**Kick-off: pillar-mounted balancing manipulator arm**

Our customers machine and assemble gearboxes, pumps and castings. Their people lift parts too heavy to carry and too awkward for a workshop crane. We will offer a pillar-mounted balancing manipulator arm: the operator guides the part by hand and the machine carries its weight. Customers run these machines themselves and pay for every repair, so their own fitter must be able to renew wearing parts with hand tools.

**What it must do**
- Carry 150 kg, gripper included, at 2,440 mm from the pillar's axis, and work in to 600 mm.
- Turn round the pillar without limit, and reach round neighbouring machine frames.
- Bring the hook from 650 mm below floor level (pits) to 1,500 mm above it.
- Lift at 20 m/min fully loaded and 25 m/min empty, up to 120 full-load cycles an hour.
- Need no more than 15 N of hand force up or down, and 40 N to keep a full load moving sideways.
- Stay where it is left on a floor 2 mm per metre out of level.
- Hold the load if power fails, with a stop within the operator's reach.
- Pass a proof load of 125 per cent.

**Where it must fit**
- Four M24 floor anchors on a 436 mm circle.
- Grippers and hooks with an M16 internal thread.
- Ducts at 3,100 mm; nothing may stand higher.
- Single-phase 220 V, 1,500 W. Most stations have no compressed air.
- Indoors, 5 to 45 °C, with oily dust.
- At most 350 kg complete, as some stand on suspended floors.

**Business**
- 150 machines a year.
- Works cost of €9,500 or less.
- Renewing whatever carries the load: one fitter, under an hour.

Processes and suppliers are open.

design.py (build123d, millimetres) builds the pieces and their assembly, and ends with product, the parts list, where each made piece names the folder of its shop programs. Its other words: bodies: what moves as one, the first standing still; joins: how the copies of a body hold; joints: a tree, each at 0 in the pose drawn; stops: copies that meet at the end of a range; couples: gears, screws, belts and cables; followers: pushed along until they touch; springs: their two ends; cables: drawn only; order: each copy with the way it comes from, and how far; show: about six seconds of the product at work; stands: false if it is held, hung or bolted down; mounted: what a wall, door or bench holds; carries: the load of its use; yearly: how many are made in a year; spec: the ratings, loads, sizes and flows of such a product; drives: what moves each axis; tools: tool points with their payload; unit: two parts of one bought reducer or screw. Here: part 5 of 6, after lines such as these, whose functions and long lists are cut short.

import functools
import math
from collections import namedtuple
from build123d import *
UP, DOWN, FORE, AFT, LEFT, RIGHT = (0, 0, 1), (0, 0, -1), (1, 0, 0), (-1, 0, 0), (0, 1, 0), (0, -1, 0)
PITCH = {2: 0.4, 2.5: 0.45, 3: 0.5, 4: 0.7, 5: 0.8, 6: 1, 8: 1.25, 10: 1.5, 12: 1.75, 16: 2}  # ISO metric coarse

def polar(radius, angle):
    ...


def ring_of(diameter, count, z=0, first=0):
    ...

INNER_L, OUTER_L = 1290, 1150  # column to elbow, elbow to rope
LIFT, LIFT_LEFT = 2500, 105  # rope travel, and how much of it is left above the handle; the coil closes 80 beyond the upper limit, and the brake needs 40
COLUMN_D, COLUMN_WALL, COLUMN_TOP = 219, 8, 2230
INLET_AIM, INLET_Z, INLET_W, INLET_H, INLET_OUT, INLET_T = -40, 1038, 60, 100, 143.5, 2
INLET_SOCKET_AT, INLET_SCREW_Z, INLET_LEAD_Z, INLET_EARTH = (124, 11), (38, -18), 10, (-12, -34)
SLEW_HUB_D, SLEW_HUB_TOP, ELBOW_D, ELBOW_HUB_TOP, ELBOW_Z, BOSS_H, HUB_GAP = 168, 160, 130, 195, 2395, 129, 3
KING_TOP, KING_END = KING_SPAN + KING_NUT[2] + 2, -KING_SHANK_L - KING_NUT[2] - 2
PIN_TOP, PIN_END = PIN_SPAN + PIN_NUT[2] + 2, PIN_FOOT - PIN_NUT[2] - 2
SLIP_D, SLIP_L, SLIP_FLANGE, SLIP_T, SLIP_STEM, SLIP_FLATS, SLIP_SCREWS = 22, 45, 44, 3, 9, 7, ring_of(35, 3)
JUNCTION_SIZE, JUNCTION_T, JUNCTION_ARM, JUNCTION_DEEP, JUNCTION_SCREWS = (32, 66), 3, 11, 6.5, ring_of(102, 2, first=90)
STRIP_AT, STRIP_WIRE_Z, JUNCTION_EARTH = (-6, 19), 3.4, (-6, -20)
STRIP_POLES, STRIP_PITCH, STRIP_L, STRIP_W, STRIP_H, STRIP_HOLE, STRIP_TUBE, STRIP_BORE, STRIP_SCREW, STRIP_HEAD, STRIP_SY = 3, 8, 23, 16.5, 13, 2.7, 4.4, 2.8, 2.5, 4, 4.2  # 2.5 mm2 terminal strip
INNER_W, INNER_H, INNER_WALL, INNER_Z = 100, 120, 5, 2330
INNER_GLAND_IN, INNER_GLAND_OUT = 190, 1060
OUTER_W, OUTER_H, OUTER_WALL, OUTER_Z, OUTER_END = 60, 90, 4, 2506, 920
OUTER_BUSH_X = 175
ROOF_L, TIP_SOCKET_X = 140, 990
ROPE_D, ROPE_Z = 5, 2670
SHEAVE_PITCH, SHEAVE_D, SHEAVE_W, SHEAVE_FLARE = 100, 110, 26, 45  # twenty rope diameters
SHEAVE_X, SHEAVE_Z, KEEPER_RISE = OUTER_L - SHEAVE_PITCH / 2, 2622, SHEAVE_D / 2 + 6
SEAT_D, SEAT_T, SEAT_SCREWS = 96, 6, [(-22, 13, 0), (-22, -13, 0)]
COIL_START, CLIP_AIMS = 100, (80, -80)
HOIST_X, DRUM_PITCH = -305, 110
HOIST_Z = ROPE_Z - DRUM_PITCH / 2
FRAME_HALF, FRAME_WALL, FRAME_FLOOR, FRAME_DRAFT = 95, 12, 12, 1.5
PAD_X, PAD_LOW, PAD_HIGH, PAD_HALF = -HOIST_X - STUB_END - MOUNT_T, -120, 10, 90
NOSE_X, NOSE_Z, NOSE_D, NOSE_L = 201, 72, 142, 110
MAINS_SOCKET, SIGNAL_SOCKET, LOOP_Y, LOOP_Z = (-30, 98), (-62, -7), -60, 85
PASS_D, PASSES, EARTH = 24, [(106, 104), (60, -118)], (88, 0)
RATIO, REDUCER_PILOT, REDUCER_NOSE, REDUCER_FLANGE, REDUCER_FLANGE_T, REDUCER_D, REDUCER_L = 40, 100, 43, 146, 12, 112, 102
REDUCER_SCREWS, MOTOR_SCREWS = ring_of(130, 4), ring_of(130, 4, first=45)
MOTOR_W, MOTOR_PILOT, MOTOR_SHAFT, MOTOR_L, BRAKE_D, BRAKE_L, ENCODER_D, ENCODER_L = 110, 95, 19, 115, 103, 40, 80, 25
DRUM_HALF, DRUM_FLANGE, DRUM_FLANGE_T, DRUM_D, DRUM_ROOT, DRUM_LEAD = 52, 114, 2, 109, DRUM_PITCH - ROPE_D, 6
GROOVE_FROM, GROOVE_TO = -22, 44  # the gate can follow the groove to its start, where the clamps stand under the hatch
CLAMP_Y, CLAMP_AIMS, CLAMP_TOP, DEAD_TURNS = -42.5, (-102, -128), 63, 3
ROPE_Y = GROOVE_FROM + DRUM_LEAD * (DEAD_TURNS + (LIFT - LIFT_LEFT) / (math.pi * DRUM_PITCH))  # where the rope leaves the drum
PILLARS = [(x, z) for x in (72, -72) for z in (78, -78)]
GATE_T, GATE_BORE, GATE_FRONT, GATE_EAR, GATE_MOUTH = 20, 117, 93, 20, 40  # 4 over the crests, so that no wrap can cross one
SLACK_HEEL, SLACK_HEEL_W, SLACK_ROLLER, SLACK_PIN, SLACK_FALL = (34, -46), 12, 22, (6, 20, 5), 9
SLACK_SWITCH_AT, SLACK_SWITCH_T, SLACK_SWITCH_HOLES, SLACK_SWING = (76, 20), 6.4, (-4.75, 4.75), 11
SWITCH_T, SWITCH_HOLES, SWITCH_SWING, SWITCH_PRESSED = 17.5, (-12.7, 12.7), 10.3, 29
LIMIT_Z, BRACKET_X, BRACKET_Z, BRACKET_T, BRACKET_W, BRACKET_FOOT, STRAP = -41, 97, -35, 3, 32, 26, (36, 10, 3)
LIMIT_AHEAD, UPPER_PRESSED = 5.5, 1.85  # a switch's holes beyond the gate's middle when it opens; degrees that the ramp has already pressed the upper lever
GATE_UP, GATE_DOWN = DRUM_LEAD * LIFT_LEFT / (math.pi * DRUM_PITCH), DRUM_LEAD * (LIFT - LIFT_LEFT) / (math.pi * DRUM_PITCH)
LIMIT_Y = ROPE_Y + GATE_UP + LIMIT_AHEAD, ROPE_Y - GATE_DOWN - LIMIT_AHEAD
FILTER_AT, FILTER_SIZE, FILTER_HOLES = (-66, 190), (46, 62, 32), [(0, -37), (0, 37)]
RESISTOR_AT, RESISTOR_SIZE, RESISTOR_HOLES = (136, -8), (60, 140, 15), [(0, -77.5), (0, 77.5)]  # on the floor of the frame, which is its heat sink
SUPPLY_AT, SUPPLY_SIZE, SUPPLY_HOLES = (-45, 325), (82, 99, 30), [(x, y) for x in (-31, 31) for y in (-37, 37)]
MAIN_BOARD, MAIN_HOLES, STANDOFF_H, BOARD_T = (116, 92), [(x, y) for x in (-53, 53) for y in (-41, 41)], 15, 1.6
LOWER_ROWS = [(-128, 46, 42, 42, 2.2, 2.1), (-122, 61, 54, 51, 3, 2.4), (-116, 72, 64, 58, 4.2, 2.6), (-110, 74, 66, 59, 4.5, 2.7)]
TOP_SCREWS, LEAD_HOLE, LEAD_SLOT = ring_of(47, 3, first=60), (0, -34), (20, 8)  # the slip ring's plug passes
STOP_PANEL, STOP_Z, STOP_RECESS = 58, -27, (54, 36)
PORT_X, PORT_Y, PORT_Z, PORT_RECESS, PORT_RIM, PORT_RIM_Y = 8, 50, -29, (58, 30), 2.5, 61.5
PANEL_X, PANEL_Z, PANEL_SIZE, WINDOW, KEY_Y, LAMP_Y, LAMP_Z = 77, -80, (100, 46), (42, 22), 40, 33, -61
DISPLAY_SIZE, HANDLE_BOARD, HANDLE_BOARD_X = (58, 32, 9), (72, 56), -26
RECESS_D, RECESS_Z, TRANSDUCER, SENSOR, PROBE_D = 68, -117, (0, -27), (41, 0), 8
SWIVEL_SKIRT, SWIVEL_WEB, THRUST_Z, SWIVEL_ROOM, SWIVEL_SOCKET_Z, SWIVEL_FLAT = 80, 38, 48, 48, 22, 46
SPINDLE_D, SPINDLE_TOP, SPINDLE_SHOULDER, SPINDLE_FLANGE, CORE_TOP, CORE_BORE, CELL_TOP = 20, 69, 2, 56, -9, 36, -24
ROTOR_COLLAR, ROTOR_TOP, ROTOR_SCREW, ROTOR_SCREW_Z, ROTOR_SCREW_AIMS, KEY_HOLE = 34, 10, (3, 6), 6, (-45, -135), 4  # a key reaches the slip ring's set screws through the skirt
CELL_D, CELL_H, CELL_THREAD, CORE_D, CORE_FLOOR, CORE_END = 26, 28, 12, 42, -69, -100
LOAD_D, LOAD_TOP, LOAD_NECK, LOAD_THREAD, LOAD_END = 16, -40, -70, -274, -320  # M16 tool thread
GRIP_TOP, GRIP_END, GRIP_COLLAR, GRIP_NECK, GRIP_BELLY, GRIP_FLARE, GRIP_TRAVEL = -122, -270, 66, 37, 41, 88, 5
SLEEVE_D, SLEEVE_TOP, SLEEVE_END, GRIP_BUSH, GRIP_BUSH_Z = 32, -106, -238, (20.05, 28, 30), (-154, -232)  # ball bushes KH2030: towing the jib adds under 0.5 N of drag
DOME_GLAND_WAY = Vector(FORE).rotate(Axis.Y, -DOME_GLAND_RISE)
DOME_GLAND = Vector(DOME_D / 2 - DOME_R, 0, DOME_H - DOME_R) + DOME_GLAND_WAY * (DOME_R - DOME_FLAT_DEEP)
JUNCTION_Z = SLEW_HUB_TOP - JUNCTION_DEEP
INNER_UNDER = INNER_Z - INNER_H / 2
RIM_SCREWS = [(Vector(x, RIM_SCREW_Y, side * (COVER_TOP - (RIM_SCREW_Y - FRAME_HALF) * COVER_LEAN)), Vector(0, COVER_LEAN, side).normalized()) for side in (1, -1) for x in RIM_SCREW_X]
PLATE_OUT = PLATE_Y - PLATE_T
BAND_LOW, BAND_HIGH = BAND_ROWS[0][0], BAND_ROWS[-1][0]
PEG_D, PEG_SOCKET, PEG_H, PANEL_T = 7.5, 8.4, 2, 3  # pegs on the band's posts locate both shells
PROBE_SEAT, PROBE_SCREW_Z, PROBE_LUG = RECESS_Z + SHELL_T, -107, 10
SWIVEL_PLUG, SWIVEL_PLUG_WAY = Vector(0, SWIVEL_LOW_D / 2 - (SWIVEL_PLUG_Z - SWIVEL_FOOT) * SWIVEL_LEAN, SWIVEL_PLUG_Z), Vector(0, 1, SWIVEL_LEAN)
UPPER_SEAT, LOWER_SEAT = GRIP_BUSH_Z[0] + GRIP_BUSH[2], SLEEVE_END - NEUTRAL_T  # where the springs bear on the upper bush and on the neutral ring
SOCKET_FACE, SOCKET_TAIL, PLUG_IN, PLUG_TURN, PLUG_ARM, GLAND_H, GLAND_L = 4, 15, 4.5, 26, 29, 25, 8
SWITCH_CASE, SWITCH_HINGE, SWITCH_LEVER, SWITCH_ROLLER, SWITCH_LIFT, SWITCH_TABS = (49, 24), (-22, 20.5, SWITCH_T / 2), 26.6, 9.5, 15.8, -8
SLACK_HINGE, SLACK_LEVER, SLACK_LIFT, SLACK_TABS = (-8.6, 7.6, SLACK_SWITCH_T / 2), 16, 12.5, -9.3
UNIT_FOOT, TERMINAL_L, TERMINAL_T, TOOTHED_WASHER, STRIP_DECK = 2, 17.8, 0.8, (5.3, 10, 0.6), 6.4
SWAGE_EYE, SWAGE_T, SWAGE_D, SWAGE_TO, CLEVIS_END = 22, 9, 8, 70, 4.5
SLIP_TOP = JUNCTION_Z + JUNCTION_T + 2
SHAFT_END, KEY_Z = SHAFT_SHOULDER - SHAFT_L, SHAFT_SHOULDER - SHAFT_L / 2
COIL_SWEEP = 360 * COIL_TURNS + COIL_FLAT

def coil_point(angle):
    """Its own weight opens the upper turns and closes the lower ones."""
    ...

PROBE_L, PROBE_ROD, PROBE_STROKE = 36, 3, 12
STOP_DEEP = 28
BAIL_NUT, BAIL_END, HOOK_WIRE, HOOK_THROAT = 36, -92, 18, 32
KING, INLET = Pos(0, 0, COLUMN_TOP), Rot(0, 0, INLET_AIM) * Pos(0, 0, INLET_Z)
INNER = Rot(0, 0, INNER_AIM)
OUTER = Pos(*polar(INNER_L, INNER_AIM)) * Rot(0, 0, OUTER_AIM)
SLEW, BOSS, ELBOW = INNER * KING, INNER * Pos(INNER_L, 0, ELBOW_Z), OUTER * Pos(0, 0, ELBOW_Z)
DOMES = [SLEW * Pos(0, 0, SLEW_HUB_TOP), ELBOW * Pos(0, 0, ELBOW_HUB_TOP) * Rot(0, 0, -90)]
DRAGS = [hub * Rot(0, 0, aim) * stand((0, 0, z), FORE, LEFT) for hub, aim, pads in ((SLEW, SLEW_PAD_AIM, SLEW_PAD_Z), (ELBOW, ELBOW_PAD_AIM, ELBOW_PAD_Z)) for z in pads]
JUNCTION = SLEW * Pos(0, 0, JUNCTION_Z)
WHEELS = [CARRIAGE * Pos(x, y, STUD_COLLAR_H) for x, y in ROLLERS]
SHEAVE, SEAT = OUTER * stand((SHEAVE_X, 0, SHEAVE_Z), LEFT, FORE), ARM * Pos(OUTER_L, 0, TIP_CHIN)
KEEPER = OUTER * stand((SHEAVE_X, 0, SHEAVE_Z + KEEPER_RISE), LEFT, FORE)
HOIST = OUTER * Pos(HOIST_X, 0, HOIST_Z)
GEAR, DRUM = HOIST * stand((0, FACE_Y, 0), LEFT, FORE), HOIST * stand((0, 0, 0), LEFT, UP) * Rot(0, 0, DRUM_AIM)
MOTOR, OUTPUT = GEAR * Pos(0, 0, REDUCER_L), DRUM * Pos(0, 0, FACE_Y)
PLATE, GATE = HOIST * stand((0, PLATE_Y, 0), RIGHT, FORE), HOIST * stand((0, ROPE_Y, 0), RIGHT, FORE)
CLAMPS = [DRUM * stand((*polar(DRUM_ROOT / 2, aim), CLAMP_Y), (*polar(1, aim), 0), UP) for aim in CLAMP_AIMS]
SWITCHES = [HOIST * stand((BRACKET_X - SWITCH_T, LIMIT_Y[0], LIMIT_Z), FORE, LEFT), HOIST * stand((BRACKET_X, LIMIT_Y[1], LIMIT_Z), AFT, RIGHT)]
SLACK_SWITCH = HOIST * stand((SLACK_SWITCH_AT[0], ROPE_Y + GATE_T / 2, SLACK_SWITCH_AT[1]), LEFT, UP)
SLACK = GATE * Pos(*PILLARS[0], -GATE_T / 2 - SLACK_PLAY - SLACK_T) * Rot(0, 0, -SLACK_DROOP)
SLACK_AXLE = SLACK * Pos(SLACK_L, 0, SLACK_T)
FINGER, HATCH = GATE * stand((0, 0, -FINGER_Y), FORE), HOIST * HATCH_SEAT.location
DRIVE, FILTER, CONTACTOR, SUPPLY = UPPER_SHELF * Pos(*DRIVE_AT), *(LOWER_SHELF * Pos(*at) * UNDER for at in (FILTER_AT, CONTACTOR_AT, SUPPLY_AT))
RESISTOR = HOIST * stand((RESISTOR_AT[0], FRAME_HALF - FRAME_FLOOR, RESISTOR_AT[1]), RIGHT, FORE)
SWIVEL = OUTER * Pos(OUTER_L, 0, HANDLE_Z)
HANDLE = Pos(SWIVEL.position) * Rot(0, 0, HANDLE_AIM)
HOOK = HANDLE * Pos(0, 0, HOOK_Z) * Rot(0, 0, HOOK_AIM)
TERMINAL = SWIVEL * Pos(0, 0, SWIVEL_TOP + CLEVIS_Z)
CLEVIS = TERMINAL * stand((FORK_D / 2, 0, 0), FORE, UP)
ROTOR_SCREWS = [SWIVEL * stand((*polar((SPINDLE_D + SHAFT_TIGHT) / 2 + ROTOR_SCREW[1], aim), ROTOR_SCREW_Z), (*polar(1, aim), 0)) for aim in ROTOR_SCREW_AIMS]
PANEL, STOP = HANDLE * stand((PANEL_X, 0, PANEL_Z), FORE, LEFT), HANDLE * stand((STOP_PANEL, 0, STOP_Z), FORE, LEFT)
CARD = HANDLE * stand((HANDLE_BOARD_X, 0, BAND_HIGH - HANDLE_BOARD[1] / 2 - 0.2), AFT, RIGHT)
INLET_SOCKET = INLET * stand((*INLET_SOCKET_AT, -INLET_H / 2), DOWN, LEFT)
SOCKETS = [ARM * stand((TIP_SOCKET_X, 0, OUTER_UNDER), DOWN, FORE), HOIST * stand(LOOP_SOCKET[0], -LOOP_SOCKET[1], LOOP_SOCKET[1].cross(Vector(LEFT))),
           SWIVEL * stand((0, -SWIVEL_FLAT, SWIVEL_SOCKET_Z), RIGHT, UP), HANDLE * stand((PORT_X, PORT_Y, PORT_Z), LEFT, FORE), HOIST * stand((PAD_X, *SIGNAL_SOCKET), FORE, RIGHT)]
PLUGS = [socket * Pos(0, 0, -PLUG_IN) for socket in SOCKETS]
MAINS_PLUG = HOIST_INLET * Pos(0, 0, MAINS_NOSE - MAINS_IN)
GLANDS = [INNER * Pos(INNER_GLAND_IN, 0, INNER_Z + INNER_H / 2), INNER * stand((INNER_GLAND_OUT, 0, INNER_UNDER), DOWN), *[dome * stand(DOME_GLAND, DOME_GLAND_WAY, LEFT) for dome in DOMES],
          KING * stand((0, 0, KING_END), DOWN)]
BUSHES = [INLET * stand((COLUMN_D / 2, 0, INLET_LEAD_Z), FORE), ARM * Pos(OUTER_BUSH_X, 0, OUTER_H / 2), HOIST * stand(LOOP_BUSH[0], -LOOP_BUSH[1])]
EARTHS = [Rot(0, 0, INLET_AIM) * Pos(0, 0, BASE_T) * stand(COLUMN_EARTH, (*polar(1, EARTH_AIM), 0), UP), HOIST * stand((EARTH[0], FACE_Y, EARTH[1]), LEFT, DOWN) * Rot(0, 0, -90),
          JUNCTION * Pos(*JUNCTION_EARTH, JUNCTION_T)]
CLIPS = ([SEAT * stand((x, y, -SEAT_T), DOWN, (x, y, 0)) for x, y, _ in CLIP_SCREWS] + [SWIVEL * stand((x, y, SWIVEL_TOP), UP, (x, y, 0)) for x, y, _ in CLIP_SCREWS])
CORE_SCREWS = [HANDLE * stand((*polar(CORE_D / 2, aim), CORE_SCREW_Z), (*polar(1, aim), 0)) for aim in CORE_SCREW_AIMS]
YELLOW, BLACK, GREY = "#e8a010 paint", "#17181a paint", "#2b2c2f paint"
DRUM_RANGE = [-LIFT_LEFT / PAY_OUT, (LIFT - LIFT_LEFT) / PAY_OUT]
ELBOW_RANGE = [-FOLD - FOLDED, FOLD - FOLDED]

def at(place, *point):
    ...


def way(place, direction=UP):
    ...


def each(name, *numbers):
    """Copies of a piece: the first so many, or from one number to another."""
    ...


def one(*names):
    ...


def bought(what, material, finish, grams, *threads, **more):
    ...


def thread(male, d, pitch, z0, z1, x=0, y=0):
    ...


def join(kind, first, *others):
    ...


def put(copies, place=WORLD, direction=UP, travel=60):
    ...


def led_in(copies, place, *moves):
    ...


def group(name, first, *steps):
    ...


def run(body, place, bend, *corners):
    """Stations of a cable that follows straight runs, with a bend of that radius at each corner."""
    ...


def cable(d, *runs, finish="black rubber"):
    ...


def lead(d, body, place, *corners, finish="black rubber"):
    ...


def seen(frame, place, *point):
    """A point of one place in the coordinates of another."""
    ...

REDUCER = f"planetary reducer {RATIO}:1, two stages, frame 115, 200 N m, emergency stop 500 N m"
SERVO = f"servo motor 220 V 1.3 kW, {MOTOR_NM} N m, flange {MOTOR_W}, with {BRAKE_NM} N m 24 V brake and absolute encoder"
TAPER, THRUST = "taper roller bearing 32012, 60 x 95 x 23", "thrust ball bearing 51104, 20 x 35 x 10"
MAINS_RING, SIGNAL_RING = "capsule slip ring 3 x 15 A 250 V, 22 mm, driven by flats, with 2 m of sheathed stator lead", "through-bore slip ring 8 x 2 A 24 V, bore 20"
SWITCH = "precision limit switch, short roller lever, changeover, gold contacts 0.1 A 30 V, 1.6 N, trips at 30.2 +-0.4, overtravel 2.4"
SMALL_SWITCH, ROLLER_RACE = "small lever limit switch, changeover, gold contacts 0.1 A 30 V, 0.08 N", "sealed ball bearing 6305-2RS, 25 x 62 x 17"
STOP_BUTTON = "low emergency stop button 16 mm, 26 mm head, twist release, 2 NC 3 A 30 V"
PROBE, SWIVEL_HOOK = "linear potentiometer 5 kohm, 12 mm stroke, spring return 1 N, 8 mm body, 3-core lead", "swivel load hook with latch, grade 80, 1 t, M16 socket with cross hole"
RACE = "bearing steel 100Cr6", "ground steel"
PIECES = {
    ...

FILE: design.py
    "Signal slip ring rotor": bought(SIGNAL_RING, "aluminium", "aluminium", 30, *[{**thread(False, ROTOR_SCREW[0], PITCH[3], 0, 0), "from": [*polar(SPINDLE_D / 2, aim), ROTOR_SCREW_Z],
                                                                                  "to": [*polar(ROTOR_COLLAR / 2, aim), ROTOR_SCREW_Z]} for aim in ROTOR_SCREW_AIMS]),
    "Roller circlip": bought("shaft circlip DIN 471 25 x 1.2, groove 23.9 x 1.3", "spring steel", "blackened spring steel", 1.8, flexible=True),
    "Grip circlip": bought("shaft circlip DIN 471 18 x 1.2, groove 17 x 1.3", "spring steel", "blackened spring steel", 1.1, flexible=True),
    "Sheave circlip": bought("shaft circlip DIN 471 15 x 1, groove 14.3 x 1.1", "spring steel", "blackened spring steel", 0.7, flexible=True),
    "Drum circlip": bought("shaft circlip DIN 471 45 x 1.75, groove 42.5 x 1.85", "spring steel", "blackened spring steel", 7.2, flexible=True),
    "Rope keeper": bought("aluminium round spacer M6 x 48, plain, outside 10", "aluminium", "aluminium", 6),
    "Reducer housing": bought(REDUCER, "steel", "blackened steel", 6000, *[thread(False, 8, PITCH[8], REDUCER_L - REDUCER_FLANGE_T, REDUCER_L, x, y) for x, y, _ in MOTOR_SCREWS]),
    "Reducer output": bought(REDUCER, "steel", "ground steel", 1850, thread(False, 10, PITCH[10], SHAFT_END, SHAFT_END + 22)), "Reducer input": bought(REDUCER, "steel", "ground steel", 480),
    "Motor stator": bought(SERVO, "aluminium", BLACK, 4300), "Motor rotor": bought(SERVO, "steel", "ground steel", 1900),
    "Motor brake": bought(SERVO, "steel", BLACK, 1600), "Motor encoder": bought(SERVO, "aluminium", "red plastic", 250),
    "Drum key": bought("parallel key DIN6885 A 8 x 7 x 40, steel C45", "steel C45", "bright steel", 16.8),
    "Rope clamp": bought("drum rope clamp plate for 5 mm rope, M6", "steel", "zinc steel", 14),
    "Drum bearing inner ring": bought("sealed ball bearing 6909-2RS, 45 x 68 x 12", *RACE, 50), "Drum bearing outer ring": bought("sealed ball bearing 6909-2RS, 45 x 68 x 12", *RACE, 80),
    "Stud washer": bought("thick washer DIN 7349 M16, 40 x 6", "steel", YELLOW, 48), "Stud nut, thread lock": {"bought": "ISO4032 M16", "finish": YELLOW},  # painted over once the link is level
    "Pillar washer": bought("thick washer DIN 7349 M6, 17 x 3", "steel", "zinc steel", 4.6),
    "Switch": bought(SWITCH, "pbt", "black plastic", 28), "Limit lever": bought(SWITCH, "stainless steel 301", "stainless steel", 3.5),
    "Slack switch": bought(SMALL_SWITCH, "pbt", "black plastic", 1.6), "Slack lever": bought(SMALL_SWITCH, "stainless steel 301", "stainless steel", 0.15),
    "Standoff": bought("brass board standoff M3, 15 high, with stud", "brass", "brass", 3.3, thread(True, 3, 0.5, -6, 0), thread(False, 3, 0.5, STANDOFF_H - 6, STANDOFF_H)),
    "Servo drive": bought("servo drive 220 V single phase 1.5 kW, 7.6 A, 23 A peak, RS-485, safe torque off, travel limit inputs, brake relay contact, with heat sink and fan", "aluminium", "aluminium", 1500),
    "Mains filter": bought("mains filter 250 V 10 A with 10 A fuse", "steel", "zinc steel", 210),
    "Contactor": bought("mini contactor 2 poles 16 A, coil 24 V 3 W", "pa66", "grey plastic", 220),
    "Braking resistor": bought("flat aluminium-cased braking resistor 40 ohm 200 W with thermal cut-out", "aluminium", "aluminium", 280),
    "Power supply": bought("cased switching power supply 220 V to 24 V 50 W, 2.2 A", "aluminium", "aluminium", 230, *[thread(False, 3, 0.5, 0, 4, x, y) for x, y in SUPPLY_HOLES]),
    "Coiled cable": bought("coiled cable PUR 8 x 0.25 mm2, 7 mm, 220 closed, 3600 extended", "rubber", "black rubber", 360),
    "Coil clip": bought("half saddle cable clip 7 mm, M5", "steel", "blackened steel", 2.6),
    "Rope terminal": bought("swaged eye terminal for 5 mm wire rope, eye 10", "stainless steel 316", "stainless steel", 42),
    "Clevis pin": bought("clevis pin ISO 2341 B 10 x 40, with cross hole", "steel", "zinc steel", 32),
    "Split pin": bought("opened split pin ISO1234 3.2 x 20, in 10 mm pin, zinc-plated steel", "mild steel", "zinc steel", 1.4, set=True),
    "Hook pin": bought("slotted spring pin ISO 8752 4 x 30, heavy duty, 11.24 kN", "spring steel", "blackened spring steel", 1.8),
    "Thrust bearing housing washer": bought(THRUST, *RACE, 14.4), "Thrust bearing balls": bought(THRUST, "bearing steel 100Cr6 balls in a pressed steel cage", "bright steel", 9.8), "Thrust bearing shaft washer": bought(THRUST, *RACE, 14.8),
    "Load cell": bought("in-line load cell sensor 5 kN, 350 ohm bridge, M12", "stainless steel 304", "stainless steel", 110, thread(True, 12, PITCH[12], 0, 12), thread(False, 12, PITCH[12], -CELL_H, 14 - CELL_H)),
    "Stop button": bought(STOP_BUTTON, "pa6", "black plastic", 10, thread(True, 16, 1, -10, 0)), "Stop button head": bought(STOP_BUTTON, "pa6", "red plastic", 6),
    "Stop button nut": bought("hex lock nut M16x1, 19 across flats, 2.5 high", "brass", "nickel", 2.3, thread(False, 16, 1, 0, 2.5)),
    "Display": bought("LCD module 8 x 2, 58 x 32, I2C, 5 V", "glass", "#7fbf3f plastic", 20),
    "Key": bought("panel push button 12 mm, momentary, flush, 2 A", "stainless steel 304", "blackened steel", 5.8, thread(True, 12, 0.75, -12, 0)),
    "Key nut": bought("thin panel nut M12x0.75, hexagon 14, 2 thick, brass", "brass", "nickel", 1, thread(False, 12, 0.75, 0, 2)),
    "Hand sensor": bought("diffuse photoelectric sensor 8 mm, 100 mm range, 24 V, NPN", "stainless steel 304", "black plastic", 6),
    "Transducer": bought(PROBE, "aluminium", "aluminium", 5), "Transducer rod": bought(PROBE, "stainless steel 304", "stainless steel", 1.8),
    "Grip bush": bought("compact linear ball bearing KH2030, 20 x 28 x 30", "steel", "bright steel", 33),
    "Shaft bush": bought("plain polymer sleeve bush 12 x 15 x 16, bore D11 when pressed into H7", "acetal (POM)", "grey plastic", 1.4),
    "Spring washer": bought("plain washer ISO 7089 M18, 19 x 34 x 3", "steel", "zinc steel", 14.7),
    "Hook bail": bought(SWIVEL_HOOK, "steel", "#d8321e paint", 285, thread(False, LOAD_D, PITCH[16], 4 - BAIL_NUT, 0)),
    "Hook": bought(SWIVEL_HOOK, "steel", "#d8321e paint", 305), "Hook latch": bought(SWIVEL_HOOK, "steel", "zinc steel", 3),
}


DRAG_PARTS = "Drag pad", "Drag washer", "Drag spring", "Drag screw, locking patch"
STRIP_PARTS = "Terminal strip", "Terminal strip tubes", "Terminal strip screws"


def hub_parts(k):
    return [*[c for name in DRAG_PARTS for c in each(name, 2 * k - 1, 2 * k)], *each("Pivot cap screw", 4 * k - 3, 4 * k), f"Pivot cap-{k}", f"Gland-{k + 2}"]


def earth_parts(k):
    return [f"Earth {name}-{k}" for name in ("terminal", "washer", "screw")]


BODIES = {
    "column": one("Base plate"),
    "inner link": [*hub_parts(1), *one("Slew hub", "Inner tube", "Elbow boss", "Stub tube", "End cap", "Upright", "Brace", "Roller plate", "Brace prop", "Stop post", "Stop buffer", "Mains slip ring rotor", "Pivot pin"),
                   *one("Slew bearing outer ring", "Slew circlip", "Terminal plate", *STRIP_PARTS, "Collar band", "Collar lid"), *each("Roller bearing inner ring", 4), *earth_parts(3),
                   *each("Collar spacer", 3), *each("Collar screw", 3),
                   *[c for name in ("Pivot nut", "Pivot bearing cone", "Terminal plate screw", "Strip screw", "Roller stud", "Roller circlip", "Stud washer", "Stud nut, thread lock", "Gland") for c in each(name, 2)]],
    **{f"{side} roller": [f"Roller-{k}", *each("Roller bearing outer ring", 2 * k - 1, 2 * k)] for k, side in ((1, "left"), (2, "right"))},
    "outer link": [*hub_parts(2), *one("Elbow hub", "Outer tube", "Haunch", "Haunch ramp", "Tip floor", "Tip roof", "Stub tube-2", "Hoist plate", "Sheave axle", "Sheave circlip", "Rope keeper", "Keeper screw",
                                       "Keeper nut", "Coil seat", "Rope eye", "Coiled cable", "Hoist frame", "Reducer housing", "Motor stator", "Motor brake", "Motor encoder", "Bearing plate", "Drum bearing outer ring",
                                       "Switch bracket", "Main board", "Drive tray", "Supply tray", "Servo drive", "Mains filter", "Contactor", "Braking resistor", "Power supply", "Long cover", "Short cover",
                                       *earth_parts(2), "Cable bush-2", "Cable bush-3", "Pivot seal", "Grease nipple", "Mains inlet-2", "Mains plug", "Signal socket-5", "Signal plug-4", "Clamp hatch"),
                   *each("Unit screw, thread lock", 8),
                   *[c for name in ("Tip cheek", "Sheave spacer", "Sheave bearing inner ring", "Seat screw", "Signal socket", "Signal plug", "Hoist dowel", "Bracket washer", "Bracket screw, thread lock", "Switch", "Switch strap", "Cover post", "Post screw",
                                    "Coil clip", "Clip screw", "Pivot bearing cup", "Wrap bar", "Resistor screw, thread lock") for c in each(name, 2)],
                   *[c for name in ("Hoist washer", "Hoist bolt, thread lock", "Pillar", "Reducer screw, thread lock", "Motor screw, thread lock", "Pillar washer", "Pillar screw, thread lock", "Standoff", "Board screw",
                                    "Switch washer", "Switch screw, thread lock", "Tray screw, thread lock", "Supply screw", "Cover screw", "Rim screw", "Hatch screw") for c in each(name, 4)]],
    "sheave": ["Sheave-1", *each("Sheave bearing outer ring", 2)],
    "drum": [*one("Drum", "Reducer output", "Drum key", "End washer", "End bolt, thread lock", "Drum bearing inner ring", "Drum circlip"), *each("Rope clamp", 2), *each("Rope clamp screw, thread lock", 2)],
    "rotor": one("Motor rotor", "Reducer input"),
    "gate": [*one("Drum gate", "Gate sleeve", "Gate finger", "Finger spring", "Finger screw, locking patch", "Slack switch"), *each("Slack switch screw", 2)],
    "upper limit": ["Limit lever-1"], "lower limit": ["Limit lever-2"], "slack": ["Slack lever-1"],
    "slack arm": one("Slack arm", "Slack roller screw, thread lock"), "slack roller": ["Slack roller-1"],
    "swivel": [*one("Swivel body", "Swivel plug", "Swivel cap", "Rope terminal", "Clevis pin", "Clevis washer", "Split pin", "Signal slip ring", "Swivel bearing outer ring", "Thrust bearing housing washer", "Signal socket-3", "Signal plug-3"),
               *each("Swivel screw, thread lock", 4), *each("Signal ring screw, thread lock", 2), *each("Coil clip", 3, 4), *each("Clip screw", 3, 4)],
    # The thrust bearing's cage turns at half the handle's speed; the bought hook also swivels in its bail, and its latch is sprung
    "handle": [*one("Spindle", "Signal slip ring rotor", "Swivel bearing inner ring", "Thrust bearing balls", "Thrust bearing shaft washer", "Spindle nut", "Load cell", "Catch nut", "Load shaft", "Handle core", "Guide tube",
                    "Shaft bush", "Cross pin", "Upper spring", "Lower spring", "Upper shell",
                    "Head band", "Lower shell", "Stop button", "Stop button head", "Stop button nut", "Display", "Handle board", "Hand sensor", "Transducer", "Transducer screw", "Spring washer", "Grip circlip", "Hook nut",
                    "Hook bail", "Hook", "Hook latch", "Hook pin", "Signal socket-4", "Socket nut-2", "Port cap"), *each("Head screw", 3), *each("Core screw, thread lock", 3), *each("Shell insert", 4), *each("Shell screw", 4),
               *[c for name in ("Key", "Key nut", "Lamp", "Rotor screw, thread lock") for c in each(name, 2)]],
    "grip": [*one("Grip sleeve", "Grip"), *each("Grip bush", 2)],
    "neutral": ["Neutral ring-1"],
    "probe": ["Transducer rod-1"],
}

JOINS = [
    # MAG fillet welds
    *join("weld", "Column tube", "Base plate", "Roller band", "Column ring", "Inlet box", *each("Gusset", 4)), *join("weld", "Base plate", *each("Gusset", 4)),
    *join("weld", "Inner tube", "Slew hub", "Elbow boss", "Upright", "Brace", "Stop post"), *join("weld", "Stub tube-1", "Elbow boss", "End cap"),
    *join("weld", "Upright", "Brace", "Roller plate"), *join("weld", "Brace prop", "Brace", "Roller plate"), *join("weld", "Collar band", "Roller plate", "Upright"),
    *join("weld", "Elbow hub", "Outer tube", "Haunch", "Stub tube-2"), *join("weld", "Haunch", "Outer tube", "Haunch ramp"), *join("weld", "Stub tube-2", "Hoist plate"),
    *[pair for cheek in each("Tip cheek", 2) for pair in join("weld", cheek, "Outer tube", "Tip floor", "Tip roof")], *join("weld", "Outer tube", "Tip floor"),
    *join("press", "Column tube", "Roller band"),  # shrunk on
    *join("press", "King pin", "Column cap"), *join("press", "Slew hub", "Slew bearing outer ring"),
    *join("press", "Pivot pin", "Elbow boss", "Pivot bearing cone-1"), *join("press", "Elbow hub", "Pivot seal", *each("Pivot bearing cup", 2)),
    *join("glue", "Load shaft", "Cross pin"),  # retaining compound
    *join("glue", "Inlet lid", "Inlet gasket"),
    *[pair for k in (1, 2) for pair in join("press", f"Roller-{k}", *each("Roller bearing outer ring", 2 * k - 1, 2 * k)) + join("press", f"Roller stud-{k}", *each("Roller bearing inner ring", 2 * k - 1, 2 * k))],
    *join("press", "Stop post", "Stop buffer"),
    *join("press", "Column tube", "Cable bush-1"), *join("press", "Outer tube", "Cable bush-2"), *join("press", "Sheave", *each("Sheave bearing outer ring", 2)),
    *join("press", "Hoist frame", "Cable bush-3", *each("Pillar", 4), *each("Hoist dowel", 2), *each("Wrap bar", 2)), *join("press", "Drum gate", "Gate sleeve"),
    *join("press", "Bearing plate", "Drum bearing outer ring"), *join("press", "Drum", "Drum bearing inner ring"),
    *join("press", "Swivel body", "Swivel bearing outer ring"), *join("press", "Spindle", "Swivel bearing inner ring", "Thrust bearing shaft washer"),
    *join("press", "Handle core", "Guide tube"), *join("press", "Guide tube", "Shaft bush"), *join("press", "Hook bail", "Hook pin"),
    *join("press", "Upper shell", *each("Shell insert", 4)),  # knurled, and melted in with a hot iron
    *join("glue", "Head band", "Display", *each("Lamp", 2)), *join("glue", "Lower shell", "Hand sensor"),
    *join("press", "Grip sleeve", *each("Grip bush", 2)), *join("glue", "Grip", "Grip sleeve"),
]


def hinge(name, on, moves, place, direction=UP, **more):
    return {"name": name, "type": "hinge", "on": on, "moves": moves, "at": at(place), "axis": way(place, direction), **more}

ROPE_EYE = at(SEAT, 0, 0, -SEAT_T / 2)
JOINTS = [
    hinge("slew", "column", "inner link", KING, holds_by=["Drag pad-1", "King pin-1"]),
    *[hinge(f"{side} roller", "inner link", f"{side} roller", place) for side, place in zip(("left", "right"), WHEELS)],
    hinge("elbow", "inner link", "outer link", ELBOW, range=ELBOW_RANGE, holds_by=["Drag pad-3", "Pivot pin-1"]),
    hinge("drum", "outer link", "drum", DRUM, range=DRUM_RANGE),  # the hoist's whole travel; on a level floor the hook lands 1700 under the top
    hinge("rotor", "outer link", "rotor", MOTOR),
    hinge("sheave", "outer link", "sheave", SHEAVE),
    {"name": "gate", "type": "slide", "on": "outer link", "moves": "gate", "at": at(GATE, PILLARS[0][0], PILLARS[0][1], 0), "axis": way(GATE), "range": [-GATE_UP, GATE_DOWN]},
    *[hinge(name, "outer link", name, place * Pos(SWITCH_HINGE), DOWN, range=[-pressed, SWITCH_SWING - pressed])
      for name, place, pressed in zip(("upper limit", "lower limit"), SWITCHES, (UPPER_PRESSED, 0))],
    hinge("slack arm", "gate", "slack arm", SLACK, DOWN, range=[0, SLACK_FALL], holds_by="load"),  # the rope's pull holds it up
    hinge("slack roller", "slack arm", "slack roller", SLACK_AXLE),
    hinge("slack", "gate", "slack", SLACK_SWITCH * Pos(SLACK_HINGE), DOWN, range=[0, SLACK_SWING]),
    {"name": "lift", "type": "cord", "on": "outer link", "moves": "swivel", "at": ROPE_EYE, "axis": DOWN, "range": [-LIFT_LEFT, LIFT - LIFT_LEFT]},
    hinge("swivel", "swivel", "handle", HANDLE),
    {"name": "grip", "type": "slide", "on": "handle", "moves": "grip", "at": at(HANDLE, 0, 0, (GRIP_TOP + SLEEVE_END) / 2), "axis": UP, "range": [-GRIP_TRAVEL, GRIP_TRAVEL]},
    {"name": "neutral", "type": "slide", "on": "handle", "moves": "neutral", "at": at(HANDLE, 0, 0, LOWER_SEAT), "axis": UP, "range": [-GRIP_TRAVEL, 0]},
    {"name": "probe", "type": "slide", "on": "handle", "moves": "probe", "at": at(HANDLE, *TRANSDUCER, PROBE_SEAT + 8), "axis": UP, "range": [-PROBE_STROKE / 2, PROBE_STROKE / 2]},
]


def hub_steps(k):
    """Closes a hub and sets its drag."""
    return [group(f"cap {k}", f"Pivot cap-{k}", put(f"Gland-{k + 2}", GLANDS[k + 1], travel=20)), put(f"@cap {k}"), put(each("Pivot cap screw", 4 * k - 3, 4 * k)),
            *[put(each(name, 2 * k - 1, 2 * k), DRAGS[2 * k - 1], travel=70) for name in DRAG_PARTS]]


def earth_steps(k):
    return [put(copy, EARTHS[k - 1]) for copy in earth_parts(k)]


def bearing(name, k=1):
    return [f"{name} bearing inner ring-{k}", f"{name} bearing outer ring-{k}"]


def unit_steps(name, place, first, last):
    return [put(name, place), put(each("Unit screw, thread lock", first, last), place, travel=20)]


# Each link is welded in a jig that holds its hubs parallel within 2 in 1000; then its seats are bored, and it is painted.
# The base is shimmed plumb and grouted, and the roller studs set the elbow plumb.
# The rope, new or renewed: run the gate to the groove's start with the main board's pay-out button, which turns the clamps to the hatch. Thread the rope's plain end up through coil and eye,
# over the sheave, under the slack roller, through the gate and over the drum's top to the hatch. Clamp it, grease the groove, wind on under the handle's weight, and set both limits in their slots.
ORDER = [
    {"put": ["Base plate-1"]}, put("Column tube"), put(each("Gusset", 4)), put("Inlet box", INLET, FORE), put("Roller band", travel=450), put("Column ring"),
    put(each("Anchor", 4)), put(each("Anchor washer", 4)), put(each("Anchor nut", 4)),
    put("Cable bush-1", BUSHES[0]), *earth_steps(1), put("Mains inlet-1", INLET_SOCKET), led_in(["Socket nut-1"], INLET, (0, 0, 18), (50, 0, 0)),
    group("lid", "Inlet lid", put("Inlet gasket", INLET, AFT), put(each("Inlet spacer", 2), INLET, AFT)), put("@lid", INLET, FORE), put(each("Inlet screw", 2), INLET, FORE),
    group("kingpin", "Column cap", put("King pin", travel=90), put("King nut-1", direction=DOWN), put("Gland-5", direction=DOWN), put(["Mains slip ring", "Mains slip ring rotor"]), put(each("Mains ring screw", 3))),
    put("@kingpin", travel=120), put(each("Cap bolt, thread lock", 8)),
    *[group(f"roller {k}", f"Roller stud-{k}", put(bearing("Roller", 2 * k - 1)), put(f"Roller-{k}"), put(bearing("Roller", 2 * k)), put(f"Roller circlip-{k}")) for k in (1, 2)],
    group("inner link", "Inner tube", put("Slew hub", INNER, AFT), put("Elbow boss", INNER, FORE), put("Stub tube-1", INNER, FORE), put("End cap", INNER, FORE), put("Upright", direction=DOWN),
          put("Brace", INNER, (1, 0, -1)), put("Roller plate", direction=DOWN), put("Collar band"), put("Brace prop", INNER, FORE), put("Stop post"), put("Stop buffer"),
          put("Pivot pin", travel=100), put("Pivot nut-1", direction=DOWN, travel=90), put("Pivot bearing cone-1", travel=180), put("Gland-1"), put("Gland-2", direction=DOWN),
          put("@roller 1"), put("@roller 2"), put(each("Stud washer", 2), direction=DOWN), put(each("Stud nut, thread lock", 2), direction=DOWN),
          put(each("Collar spacer", 3)), led_in(["Collar lid"], INNER, (0, 0, 5), (-320, 0, 0)), put(each("Collar screw", 3), travel=70), put(bearing("Slew"), travel=80), put("Slew circlip")),
    put("@inner link", travel=700), put("King nut-2"),
    group("junction", "Terminal plate", put(STRIP_PARTS), put(each("Strip screw", 2)), *earth_steps(3)), put("@junction"), put(each("Terminal plate screw", 2)), *hub_steps(1),
    group("sheave", "Sheave", put(bearing("Sheave", 1), SHEAVE), put(bearing("Sheave", 2), SHEAVE, DOWN)),
    group("outer link", "Outer tube", put("Elbow hub", OUTER, AFT), put("Haunch", direction=DOWN), put("Haunch ramp", OUTER, (1, 0, -1)), put("Stub tube-2", OUTER, AFT), put("Hoist plate", OUTER, AFT),
          put("Tip floor", OUTER, FORE), put("Tip cheek-1", OUTER, LEFT), put("Tip cheek-2", OUTER, RIGHT), put("Tip roof", travel=160),
          put("Rope eye", direction=DOWN), put("Coil seat", direction=DOWN), put(each("Seat screw", 2), direction=DOWN), put("Signal socket-1", direction=DOWN), put("Cable bush-2"),
          put("@sheave", travel=120), put(each("Sheave spacer", 2), travel=90), put("Sheave axle", SHEAVE, travel=80), put("Sheave circlip", SHEAVE, DOWN),
          put("Rope keeper"), put("Keeper screw", KEEPER, travel=80), put("Keeper nut", KEEPER, DOWN),
          put("Pivot bearing cup-1", direction=DOWN), put("Pivot seal", direction=DOWN), put("Pivot bearing cup-2")),
    put("@outer link", travel=300), put("Pivot bearing cone-2"), put("Pivot nut-2"), *hub_steps(2), put("Grease nipple", DRAGS[2]),
    group("reducer", ["Reducer housing", "Reducer output", "Reducer input"], put("Drum key", OUTPUT, FORE, 20)),
    group("slack arm", "Slack arm", put("Slack roller", SLACK_AXLE), put("Slack roller screw, thread lock", SLACK_AXLE)),
    group("drum", "Drum gate", put(["Slack switch", "Slack lever"], SLACK_SWITCH), put(each("Slack switch screw", 2), SLACK_SWITCH),
          *[put(name, FINGER) for name in ("Gate finger", "Finger spring", "Finger screw, locking patch")], put("@slack arm", GATE, DOWN), put("Gate sleeve", GATE, DOWN), put("Drum", GATE, AFT)),
    group("plate", "Bearing plate", put(bearing("Drum"), PLATE), put(each("Cover post", 2), PLATE), put(each("Post screw", 2), PLATE, DOWN), put(each("Standoff", 4), PLATE)),
    group("limits", "Switch bracket", put(["Switch-1", "Limit lever-1", "Switch-2", "Limit lever-2"], HOIST, AFT), put(each("Switch strap", 2), HOIST, AFT),
          put(each("Switch washer", 4), HOIST, FORE), put(each("Switch screw, thread lock", 4), HOIST, FORE)),
    group("drive tray", "Drive tray", *unit_steps("Servo drive", DRIVE, 1, 4)),
    group("supply tray", "Supply tray", *unit_steps("Mains filter", FILTER, 5, 6), *unit_steps("Contactor", CONTACTOR, 7, 8),
          put("Power supply", SUPPLY), put(each("Supply screw", 4))),
    group("hoist", "Hoist frame", put(each("Pillar", 4), GEAR, travel=180), put(each("Hoist dowel", 2), HOIST, FORE), put(["Mains inlet-2", "Signal socket-5"], HOIST, FORE), put("Cable bush-3", BUSHES[2]),
          put(each("Wrap bar", 2), GEAR, travel=140), put("Braking resistor", RESISTOR, travel=200), put(each("Resistor screw, thread lock", 2), RESISTOR, travel=200),
          put("Signal socket-2", SOCKETS[1]), *earth_steps(2), put("@reducer", GEAR, travel=110), put(each("Reducer screw, thread lock", 4), GEAR, travel=120),
          put(["Motor stator", "Motor rotor", "Motor brake", "Motor encoder"], GEAR), put(each("Motor screw, thread lock", 4), GEAR, travel=180),
          put("@drum", PLATE, travel=180), put("End washer", PLATE, travel=110), put("End bolt, thread lock", PLATE, travel=130), put("@plate", PLATE), put("Drum circlip", PLATE, travel=30),
          put(each("Pillar washer", 4), PLATE), put(each("Pillar screw, thread lock", 4), PLATE),
          led_in(["@limits"], HOIST, (7.5, 0, 0), (12, -5, 0), (0, -170, 0)), put(each("Bracket washer", 2), PLATE), put(each("Bracket screw, thread lock", 2), PLATE),
          put("Main board", PLATE), put(each("Board screw", 4), PLATE), put("@drive tray", GEAR, travel=320), put("@supply tray", GEAR, travel=320), put(each("Tray screw, thread lock", 4), GEAR, travel=330),
          put("Long cover", GEAR, travel=340), put(each("Cover screw", 2), GEAR), *[put(f"Rim screw-{k}", HOIST, out) for k, (_, out) in enumerate(RIM_SCREWS, 1)],
          put("Short cover", PLATE, travel=160), put(each("Cover screw", 3, 4), PLATE), put("Signal plug-2", SOCKETS[1])),
    put("@hoist", HOIST, AFT), put(each("Hoist washer", 4), HOIST, FORE), put(each("Hoist bolt, thread lock", 4), HOIST, FORE), put(["Mains plug", "Signal plug-4"], HOIST, FORE, 12),
    group("core", "Handle core", put("Guide tube", direction=DOWN), put("Shaft bush", direction=DOWN), put("Catch nut"), put("Load shaft", direction=DOWN, travel=240)),
    group("upper shell", "Upper shell", put(each("Shell insert", 4), direction=DOWN), put(["Stop button", "Stop button head"], STOP), led_in(["Stop button nut"], HANDLE, (-30, 0, 0), (0, 0, -50)),
          put("Signal socket-4", SOCKETS[3]), led_in(["Socket nut-2"], HANDLE, (0, -20, 0), (0, 0, -50)), put("Port cap", SOCKETS[3])),
    group("band", "Head band", led_in(["Display"], HANDLE, (-2.5, 0, 0), (0, 0, 60)), put(each("Key", 2), PANEL), led_in(each("Key nut", 2), HANDLE, (-21, 0, 0), (0, 0, 50)), put(each("Lamp", 2), PANEL, DOWN, 25), put("Handle board", travel=70)),
    group("lower shell", "Lower shell", put("Hand sensor"), put(["Transducer", "Transducer rod"]), put("Transducer screw", HANDLE, RIGHT, 12)),
    group("grip", "Grip sleeve", put("Grip bush-1"), put("Grip bush-2", direction=DOWN), put("Grip", direction=DOWN, travel=130)),
    group("swivel", "Swivel body", put(bearing("Swivel"), direction=DOWN), put(["Signal slip ring", "Signal slip ring rotor"], direction=DOWN), put(each("Signal ring screw, thread lock", 2), direction=DOWN),
          put("Signal socket-3", SOCKETS[2]), put("Swivel plug", SWIVEL, SWIVEL_PLUG_WAY)),
    group("handle", "Spindle", put("Load cell", direction=DOWN), put("@core", direction=DOWN),
          *[put(f"Core screw, thread lock-{k}", place, travel=20) for k, place in enumerate(CORE_SCREWS, 1)], put("Cross pin", HANDLE, LEFT),
          put("@upper shell", travel=130), put(each("Head screw", 3)),  # the head stays open until the slip ring's lead is through its roof and plugged into the board
          put("@swivel", travel=90), put(["Thrust bearing housing washer", "Thrust bearing balls", "Thrust bearing shaft washer"]), put("Spindle nut"),
          *[put(f"Rotor screw, thread lock-{k}", place, travel=50) for k, place in enumerate(ROTOR_SCREWS, 1)],
          put("@band", direction=DOWN, travel=290), put("@lower shell", direction=DOWN, travel=260), put(each("Shell screw", 4), direction=DOWN, travel=90),
          *[put(c, direction=DOWN, travel=240) for c in ("Upper spring", "@grip", "Neutral ring", "Lower spring", "Spring washer", "Grip circlip", "Hook nut", ["Hook bail", "Hook", "Hook latch"])],
          put("Hook pin", HOOK, LEFT), put("Swivel cap"), put(each("Swivel screw, thread lock", 4)),
          put("Rope terminal"), put("Clevis pin", CLEVIS), put("Clevis washer", CLEVIS, DOWN), put("Split pin", CLEVIS, LEFT, 30), put("Coiled cable", travel=110),
          *[put(f"Coil clip-{k}", CLIPS[k - 1], AFT, 6) for k in (3, 4)], put(each("Clip screw", 3, 4)), put("Signal plug-3", SOCKETS[2])),
    put("@handle", direction=DOWN), *[put(f"Coil clip-{k}", CLIPS[k - 1], AFT, 6) for k in (1, 2)], put(each("Clip screw", 2), direction=DOWN), put("Signal plug-1", SOCKETS[0]),
    *[put(f"{name}-{k}", place, travel=90) for k, place in enumerate(CLAMPS, 1) for name in ("Rope clamp", "Rope clamp screw, thread lock")], put("Clamp hatch", HATCH), put(each("Hatch screw", 4), HATCH),
]

# Plugs on the two boards, from each board's middle
MAIN_PLUGS = {"supply": (48, 26), "brake": (48, 13), "contactor": (48, 0), "drive": (48, -20), "handle": (22, 36), "slack": (-4, 36), "upper": (28, -36), "lower": (14, -36), "cutout": (0, -36), "service": (-30, -36)}
CARD_PLUGS = {"link": (23, 22), "stop": (7.5, 22), "cell": (-4, 22), "port": (-16, 22), "panel": (-25, 6), "display": (25, 6), "probe": (20, -22), "sensor": (-20, -22)}
ORANGE, EARTH_WIRE, STEEL_ROPE = "#f0501e rubber", "#7ab82c plastic", "stainless steel"


def wrap(angle):
    """The rope on the drum: level under its clamps, then along the groove."""
    y = GROOVE_FROM + DRUM_LEAD * angle / 360 if angle >= 0 else max(GROOVE_FROM + angle / 6, CLAMP_Y + 5.6)
    return ["drum", at(DRUM, *polar(DRUM_PITCH / 2, angle), y), way(DRUM, (*polar(1, angle + 90), DRUM_LEAD / math.pi / DRUM_PITCH))]


def to_board(plug, lane, *corners):
    """The corners of a lead from the frame's front, round the bearing plate, onto a plug of the main board."""
    x, z = MAIN_PLUGS[plug]
    face = PLATE_OUT - STANDOFF_H - BOARD_T
    return *corners, (lane[0], face - 34, lane[1]), (x, face - 34, z), (x, face, z)


def through_floor(plug, dx, dz, *corners):
    x, z = PASSES[1][0] + dx, PASSES[1][1] + dz
    return to_board(plug, (x, z), *corners, (x, 155, z))


def to_card(plug, lane, *corners, pin=0):
    """The corners of a lead over the handle board's upper edge and down behind it; pin counts from the plug's middle, at 2 mm pitch."""
    x, y, z = seen(HANDLE, CARD, *CARD_PLUGS[plug], BOARD_T) + Vector(0, 0, 2 * pin)
    return *corners, (x - 18, lane, BAND_HIGH + 9), (x - 18, y, z), (x, y, z)


SLACK_TAB = seen(HOIST, SLACK_SWITCH, -8, SLACK_TABS + 1, SLACK_SWITCH_T / 2)
ROPE_END = round(360 * (ROPE_Y - GROOVE_FROM) / DRUM_LEAD)
PASS_X, PASS_Z = PASSES[0]
OUTLET = -HOIST_X + OUTER_BUSH_X
COIL_END = COIL_START - COIL_SWEEP
CORE_COLOURS = EARTH_WIRE, "#2a5cc8 plastic", "#6b3f1d plastic"
POLES = [Vector(STRIP_AT[0], STRIP_AT[1] + k * STRIP_PITCH, JUNCTION_T + STRIP_WIRE_Z) for k in (-1, 0, 1)]
POLE_MOUTH, POLE_TURN = Vector(STRIP_W / 2, 0), Vector(STRIP_W / 2 + 9, 0)
RESISTOR_END = Vector(RESISTOR_AT[0], FRAME_HALF - FRAME_FLOOR - RESISTOR_SIZE[2] / 2, RESISTOR_AT[1] + RESISTOR_SIZE[1] / 2)
# Electrics
#   220 V single phase from a 10 A breaker: inlet > slip ring > terminal strip > inner link > elbow loop > plug on the hoist > fused filter > contactor > servo drive
#   earth: a stud each on column, slew hub and hoist frame, which is bolted bare to the outer link; no bearing carries it
#   24 V, 2.2 A: supply behind the filter > main board > brake 1 A, contactor coil 0.13 A, handle 0.15 A; 5 V, 0.1 A, from a regulator on each board
#   motor (7.6 A, 23 A peak on 1.5 mm2) and encoder: servo drive, each by its own cable; the braking resistor takes the energy of lowering
#   safety chain, all closed at rest: stop button > resistor's cut-out > main relay, which feeds contactor, safe torque off and brake relay;
#   the stop button's second contact lies in their return. The controller can drop the main relay but not hold it, and ends the working travel 30 short of each limit
#   limits, closed at rest: each feeds the drive's own input for its direction, so the grip can always run the hoist back out. The controller reads both, and drops the main relay
#   if the drum runs on, or if one opens or stays shut where the motor's encoder says that it should not. The pay-out button on the main board passes the lower limit alone, at a creep
#   brake: through main relay and brake relay; the servo drive's own contact holds the brake relay in only while it makes torque
#   servo drive and service loop: RS-485 from the main board; slack switch: its input; handle: 24 V, RS-485 and both stop loops through outer link, coil and slip ring
#   overload: above 3.6 kN the controller blocks lifting, until the fitter holds the pay-out button at switch-on
#   load cell: HX711, 80 readings a second; transducer: analogue input, which reads out of range if any of its leads breaks; hand sensor, keys: inputs; lamps, display, side port: outputs; all on the handle board
CABLES = [
    cable(ROPE_D, [wrap(a) for a in (*range(CLAMP_AIMS[1] - 30, 0, 30), *range(0, ROPE_END - 30, 60), ROPE_END)], finish=STEEL_ROPE),
    cable(ROPE_D, run("gate", HOIST, 0, (0, ROPE_Y, DRUM_PITCH / 2), (GATE_FRONT + 8, ROPE_Y, DRUM_PITCH / 2)),
          [["outer link", at(OUTER, SHEAVE_X + x, 0, SHEAVE_Z + z), way(OUTER, (z, 0, -x))] for x, z in [polar(SHEAVE_PITCH / 2, a) for a in (90, 45, 0)]],
          [["outer link", ROPE_EYE, DOWN], ["swivel", at(TERMINAL, 0, 0, SWAGE_TO - 10), DOWN]], finish=STEEL_ROPE),
    lead(7, "column", INLET, (*INLET_SOCKET_AT, SOCKET_TAIL - INLET_H / 2), (*INLET_SOCKET_AT, INLET_LEAD_Z - 4), (95, -4, INLET_LEAD_Z + 3), (0, 0, INLET_LEAD_Z + 60), (0, 0, COLUMN_TOP + KING_TOP - SLIP_L - INLET_Z), finish=ORANGE),
    lead(2.4, "column", INLET, seen(INLET, INLET_SOCKET, 0, 5, -SOCKET_TAIL), (134, -9, -26), (130, -12, -2), seen(INLET, EARTHS[0], TERMINAL_L + 12, 0, 2.5), seen(INLET, EARTHS[0], TERMINAL_L, 0, 2.5), finish=EARTH_WIRE),
    *[lead(2.4, "inner link", JUNCTION, (x, y, SLIP_TOP - JUNCTION_Z), (x, y, 25), pole - POLE_TURN + Vector(0, -8, 16), pole - POLE_TURN, pole - POLE_MOUTH, finish=colour)
      for (x, y, _), pole, colour in zip(ring_of(3, 3, first=200)[::-1], POLES, CORE_COLOURS)],
    *[lead(2.4, "inner link", JUNCTION, seen(JUNCTION, GLANDS[2], x, y, -GLAND_L), seen(JUNCTION, GLANDS[2], x, y, -2 * GLAND_L), pole + POLE_TURN, pole + POLE_MOUTH, finish=colour)
      for (x, y, _), pole, colour in zip(ring_of(3, 3, first=180), POLES, CORE_COLOURS)],
    lead(2.4, "inner link", JUNCTION, POLES[0] + POLE_MOUTH, POLES[0] + Vector(TERMINAL_L + 9, 0), seen(JUNCTION, EARTHS[2], TERMINAL_L + 9, 0, 2.5), seen(JUNCTION, EARTHS[2], TERMINAL_L, 0, 2.5), finish=EARTH_WIRE),
    cable(7, run("inner link", INNER, 30, seen(INNER, GLANDS[2], 0, 0, -GLAND_L), seen(INNER, GLANDS[2], 0, 0, 80), (INNER_GLAND_IN, 0, 2460), (INNER_GLAND_IN, 0, INNER_Z), (INNER_GLAND_OUT, 0, INNER_Z),
                 (INNER_GLAND_OUT, 0, INNER_UNDER - 40)),
          run("inner link", INNER, 35, (INNER_GLAND_OUT + 5, 0, INNER_UNDER - 70), (INNER_L - 110, 20, 2095), (INNER_L, 0, INNER_UNDER - 60), (INNER_L, 0, ELBOW_Z + PIN_END)),
          [["outer link", at(DOMES[1], 0, 0, -10), UP]], finish=ORANGE),
    lead(7, "outer link", HOIST, seen(HOIST, DOMES[1], 0, 0, -10), seen(HOIST, GLANDS[3], 0, 0, -DOME_GLAND.X / DOME_GLAND_WAY.X), seen(HOIST, GLANDS[3], 0, 0, GLAND_H + 22),
         seen(HOIST, MAINS_PLUG, PLUG_ARM + 26, 0, PLUG_TURN), seen(HOIST, MAINS_PLUG, PLUG_ARM, 0, PLUG_TURN)),
    lead(7, "outer link", HOIST, (NOSE_X - SOCKET_TAIL, *MAINS_SOCKET), (PASS_X + 20, *MAINS_SOCKET), (PASS_X - 3, 20, PASS_Z + 3), (PASS_X - 3, 135, PASS_Z + 3), (PASS_X, 150, -40), (100, 120, -100),
         (FILTER_AT[0], 120, -80), (FILTER_AT[0], FILTER_AT[1] - FILTER_SIZE[1] / 2, -80)),
    lead(2.4, "outer link", HOIST, seen(HOIST, EARTHS[1], TERMINAL_L, 0, 2.5), (112, 100.5, 0), (112, 118, -60), (95, 112, -90), (FILTER_AT[0] - 14, 112, -80), (FILTER_AT[0] - 14, FILTER_AT[1] - FILTER_SIZE[1] / 2, -80), finish=EARTH_WIRE),
    lead(5, "outer link", HOIST, (-56, 221, -80), (-56, 245, -80), (-22, 245, -100), (-22, 215, -100)),
    lead(5, "outer link", HOIST, (-74, 221, -76), (-74, 275.5, -76)),
    lead(6, "outer link", HOIST, (-12, 165, -100), (-12, 140, -100), (106, 140, -100), (106, 140, 80), (30, 140, 80), (30, 165, 80)),
    lead(7, "outer link", HOIST, (46, 230, 85), (96, 230, 85), (96, 230, 0), (65, 230, 0), finish=ORANGE),
    lead(5, "outer link", HOIST, (46, 322, 85), (74, 322, 85), (66, 366, 0), (40, 366, 0)),
    lead(4, "outer link", HOIST, (46, 190, 95), (100, 190, 95), (PASS_X + 5, 140, PASS_Z - 4), (PASS_X + 5, RESISTOR_END.Y, PASS_Z - 4), (PASS_X + 5, RESISTOR_END.Y, RESISTOR_END.Z)),
    lead(2.5, "outer link", HOIST, *to_board("cutout", (140, 98), RESISTOR_END + Vector(4, 0), (140, RESISTOR_END.Y, 98))),
    lead(4, "outer link", HOIST, *through_floor("supply", -6, 0, (-14, 275.5, -76), (-14, 255, -76), (35, 240, -118))),
    lead(4, "outer link", HOIST, *through_floor("brake", 6, 0, (BRAKE_D / 2, 335, 0), (74, 335, 0), (78, 290, -95))),
    lead(3, "outer link", HOIST, *through_floor("contactor", 0, -6, (10.5, 190, -105), (35, 190, -105))),
    lead(5, "outer link", HOIST, *through_floor("drive", 0, 6, (46, 175, 75), (110, 175, 75), (110, 185, -95))),
    *[lead(2.5, "outer link", HOIST, *to_board(plug, (lane, z), (x, y, LIMIT_Z + SWITCH_TABS), (x, y, z), (lane, y, z)))
      for plug, y, lane in (("upper", LIMIT_Y[0], 114), ("lower", LIMIT_Y[1], 108)) for x, z in [(BRACKET_X - SWITCH_T / 2, LIMIT_Z + SWITCH_TABS - 8)]],
    cable(2.5, run("gate", HOIST, 8, SLACK_TAB, (SLACK_TAB.X, SLACK_TAB.Y, 0), (125, SLACK_TAB.Y, 0)),
          run("outer link", HOIST, 8, *to_board("slack", (108, 8), (150, -15, 0), (108, -50, 8)))),
    lead(6, "outer link", HOIST, seen(HOIST, SOCKETS[0], 0, 0, -SOCKET_TAIL), (TIP_SOCKET_X - HOIST_X, 0, OUTER_Z - HOIST_Z), (OUTLET, 0, OUTER_Z - HOIST_Z), (OUTLET, 0, -40), (OUTLET - 150, -100, -30),
         seen(HOIST, PLUGS[4], PLUG_ARM + 26, 0, PLUG_TURN), seen(HOIST, PLUGS[4], PLUG_ARM, 0, PLUG_TURN)),
    lead(5, "outer link", HOIST, *to_board("handle", (135, 20), (PAD_X - SOCKET_TAIL, *SIGNAL_SOCKET), (140, *SIGNAL_SOCKET))),
    cable(6, run("outer link", HOIST, 85, seen(HOIST, PLUGS[1], PLUG_ARM, 0, PLUG_TURN), seen(HOIST, PLUGS[1], PLUG_ARM + 42, 0, PLUG_TURN), (-166, LOOP_Y, 0), (-152, LOOP_Y, 42)),
          run("outer link", HOIST, 30, (-150, LOOP_Y, 48), seen(HOIST, BUSHES[2], 0, 0, 26), seen(HOIST, BUSHES[2], 0, 0, -12))),
    lead(3, "outer link", HOIST, *to_board("service", (-84, 58), seen(HOIST, BUSHES[2], 0, 0, -12), (-96, LOOP_Y - 10, 68), (-96, -80, 58), (-84, -94, 58))),
    lead(3, "outer link", HOIST, *to_board("service", (-60, -110), seen(HOIST, SOCKETS[1], 0, 0, -SOCKET_TAIL), seen(HOIST, SOCKETS[1], 0, 0, -SOCKET_TAIL - 12))),
    cable(6, run("outer link", SWIVEL, 20, seen(SWIVEL, PLUGS[0], PLUG_ARM, 0, PLUG_TURN), seen(SWIVEL, PLUGS[0], PLUG_ARM + 30, 0, PLUG_TURN), coil_point(0) + Vector(*polar(30, COIL_START + 90), -3), coil_point(0))),
    cable(6, run("swivel", SWIVEL, 18, coil_point(COIL_SWEEP), coil_point(COIL_SWEEP) + Vector(*polar(35, COIL_END - 90), 0), (-35, -75, 105), seen(SWIVEL, PLUGS[2], PLUG_ARM + 45, 0, PLUG_TURN), seen(SWIVEL, PLUGS[2], PLUG_ARM, 0, PLUG_TURN))),
    lead(3, "swivel", SWIVEL, seen(SWIVEL, SOCKETS[2], 0, 0, -SOCKET_TAIL), (0, -28, SWIVEL_SOCKET_Z)),
    lead(2.5, "handle", HANDLE, *to_card("link", -24, (0, -ROTOR_COLLAR / 2, ROTOR_SCREW_Z), (*LEAD_HOLE, ROTOR_SCREW_Z), (*LEAD_HOLE, -36))),
    lead(2.5, "handle", HANDLE, *to_card("cell", 2, (-CELL_D / 2, 0, CELL_TOP - CELL_H / 2), (-28, 0, CELL_TOP - CELL_H / 2))),
    lead(2, "handle", HANDLE, *to_card("stop", -10, (STOP_PANEL - STOP_DEEP, 0, STOP_Z), (23.5, -2, STOP_Z), (22, -24, -30), (-15, -26, -38))),
    lead(2, "handle", HANDLE, *to_card("port", 15, (PORT_X, PORT_Y - SOCKET_TAIL, PORT_Z), (PORT_X, 26, PORT_Z), (-15, 24, -36))),
    lead(2, "handle", HANDLE, *to_card("display", -28, (PANEL_X - PANEL_T - DISPLAY_SIZE[2], -15, PANEL_Z), (45, -20, PANEL_Z), (25, -28, -44))),
    *[lead(1.6, "handle", HANDLE, *to_card("panel", 26 + k, (x, side * y, z), (x - 12, side * (y - 7), z), (30, 20 * (side > 0), -62), (20, 26 + k, -44), pin=min(k, 4) - 2))
      for k, (x, y, z, side) in enumerate((x, y, z, side) for x, y, z in ((PANEL_X - 23, KEY_Y, PANEL_Z), *[(PANEL_X - PANEL_T - 5, LAMP_Y + pin, LAMP_Z) for pin in (1.25, -1.25)]) for side in (1, -1))],
    lead(3, "handle", HANDLE, *to_card("probe", -20, (*TRANSDUCER, PROBE_SEAT + PROBE_L), (*TRANSDUCER, -42))),
    lead(2, "handle", HANDLE, *to_card("sensor", 20, (*SENSOR, LOWER_ROWS[0][0] + 25), (*SENSOR, -85), (10, 26, -42))),
]
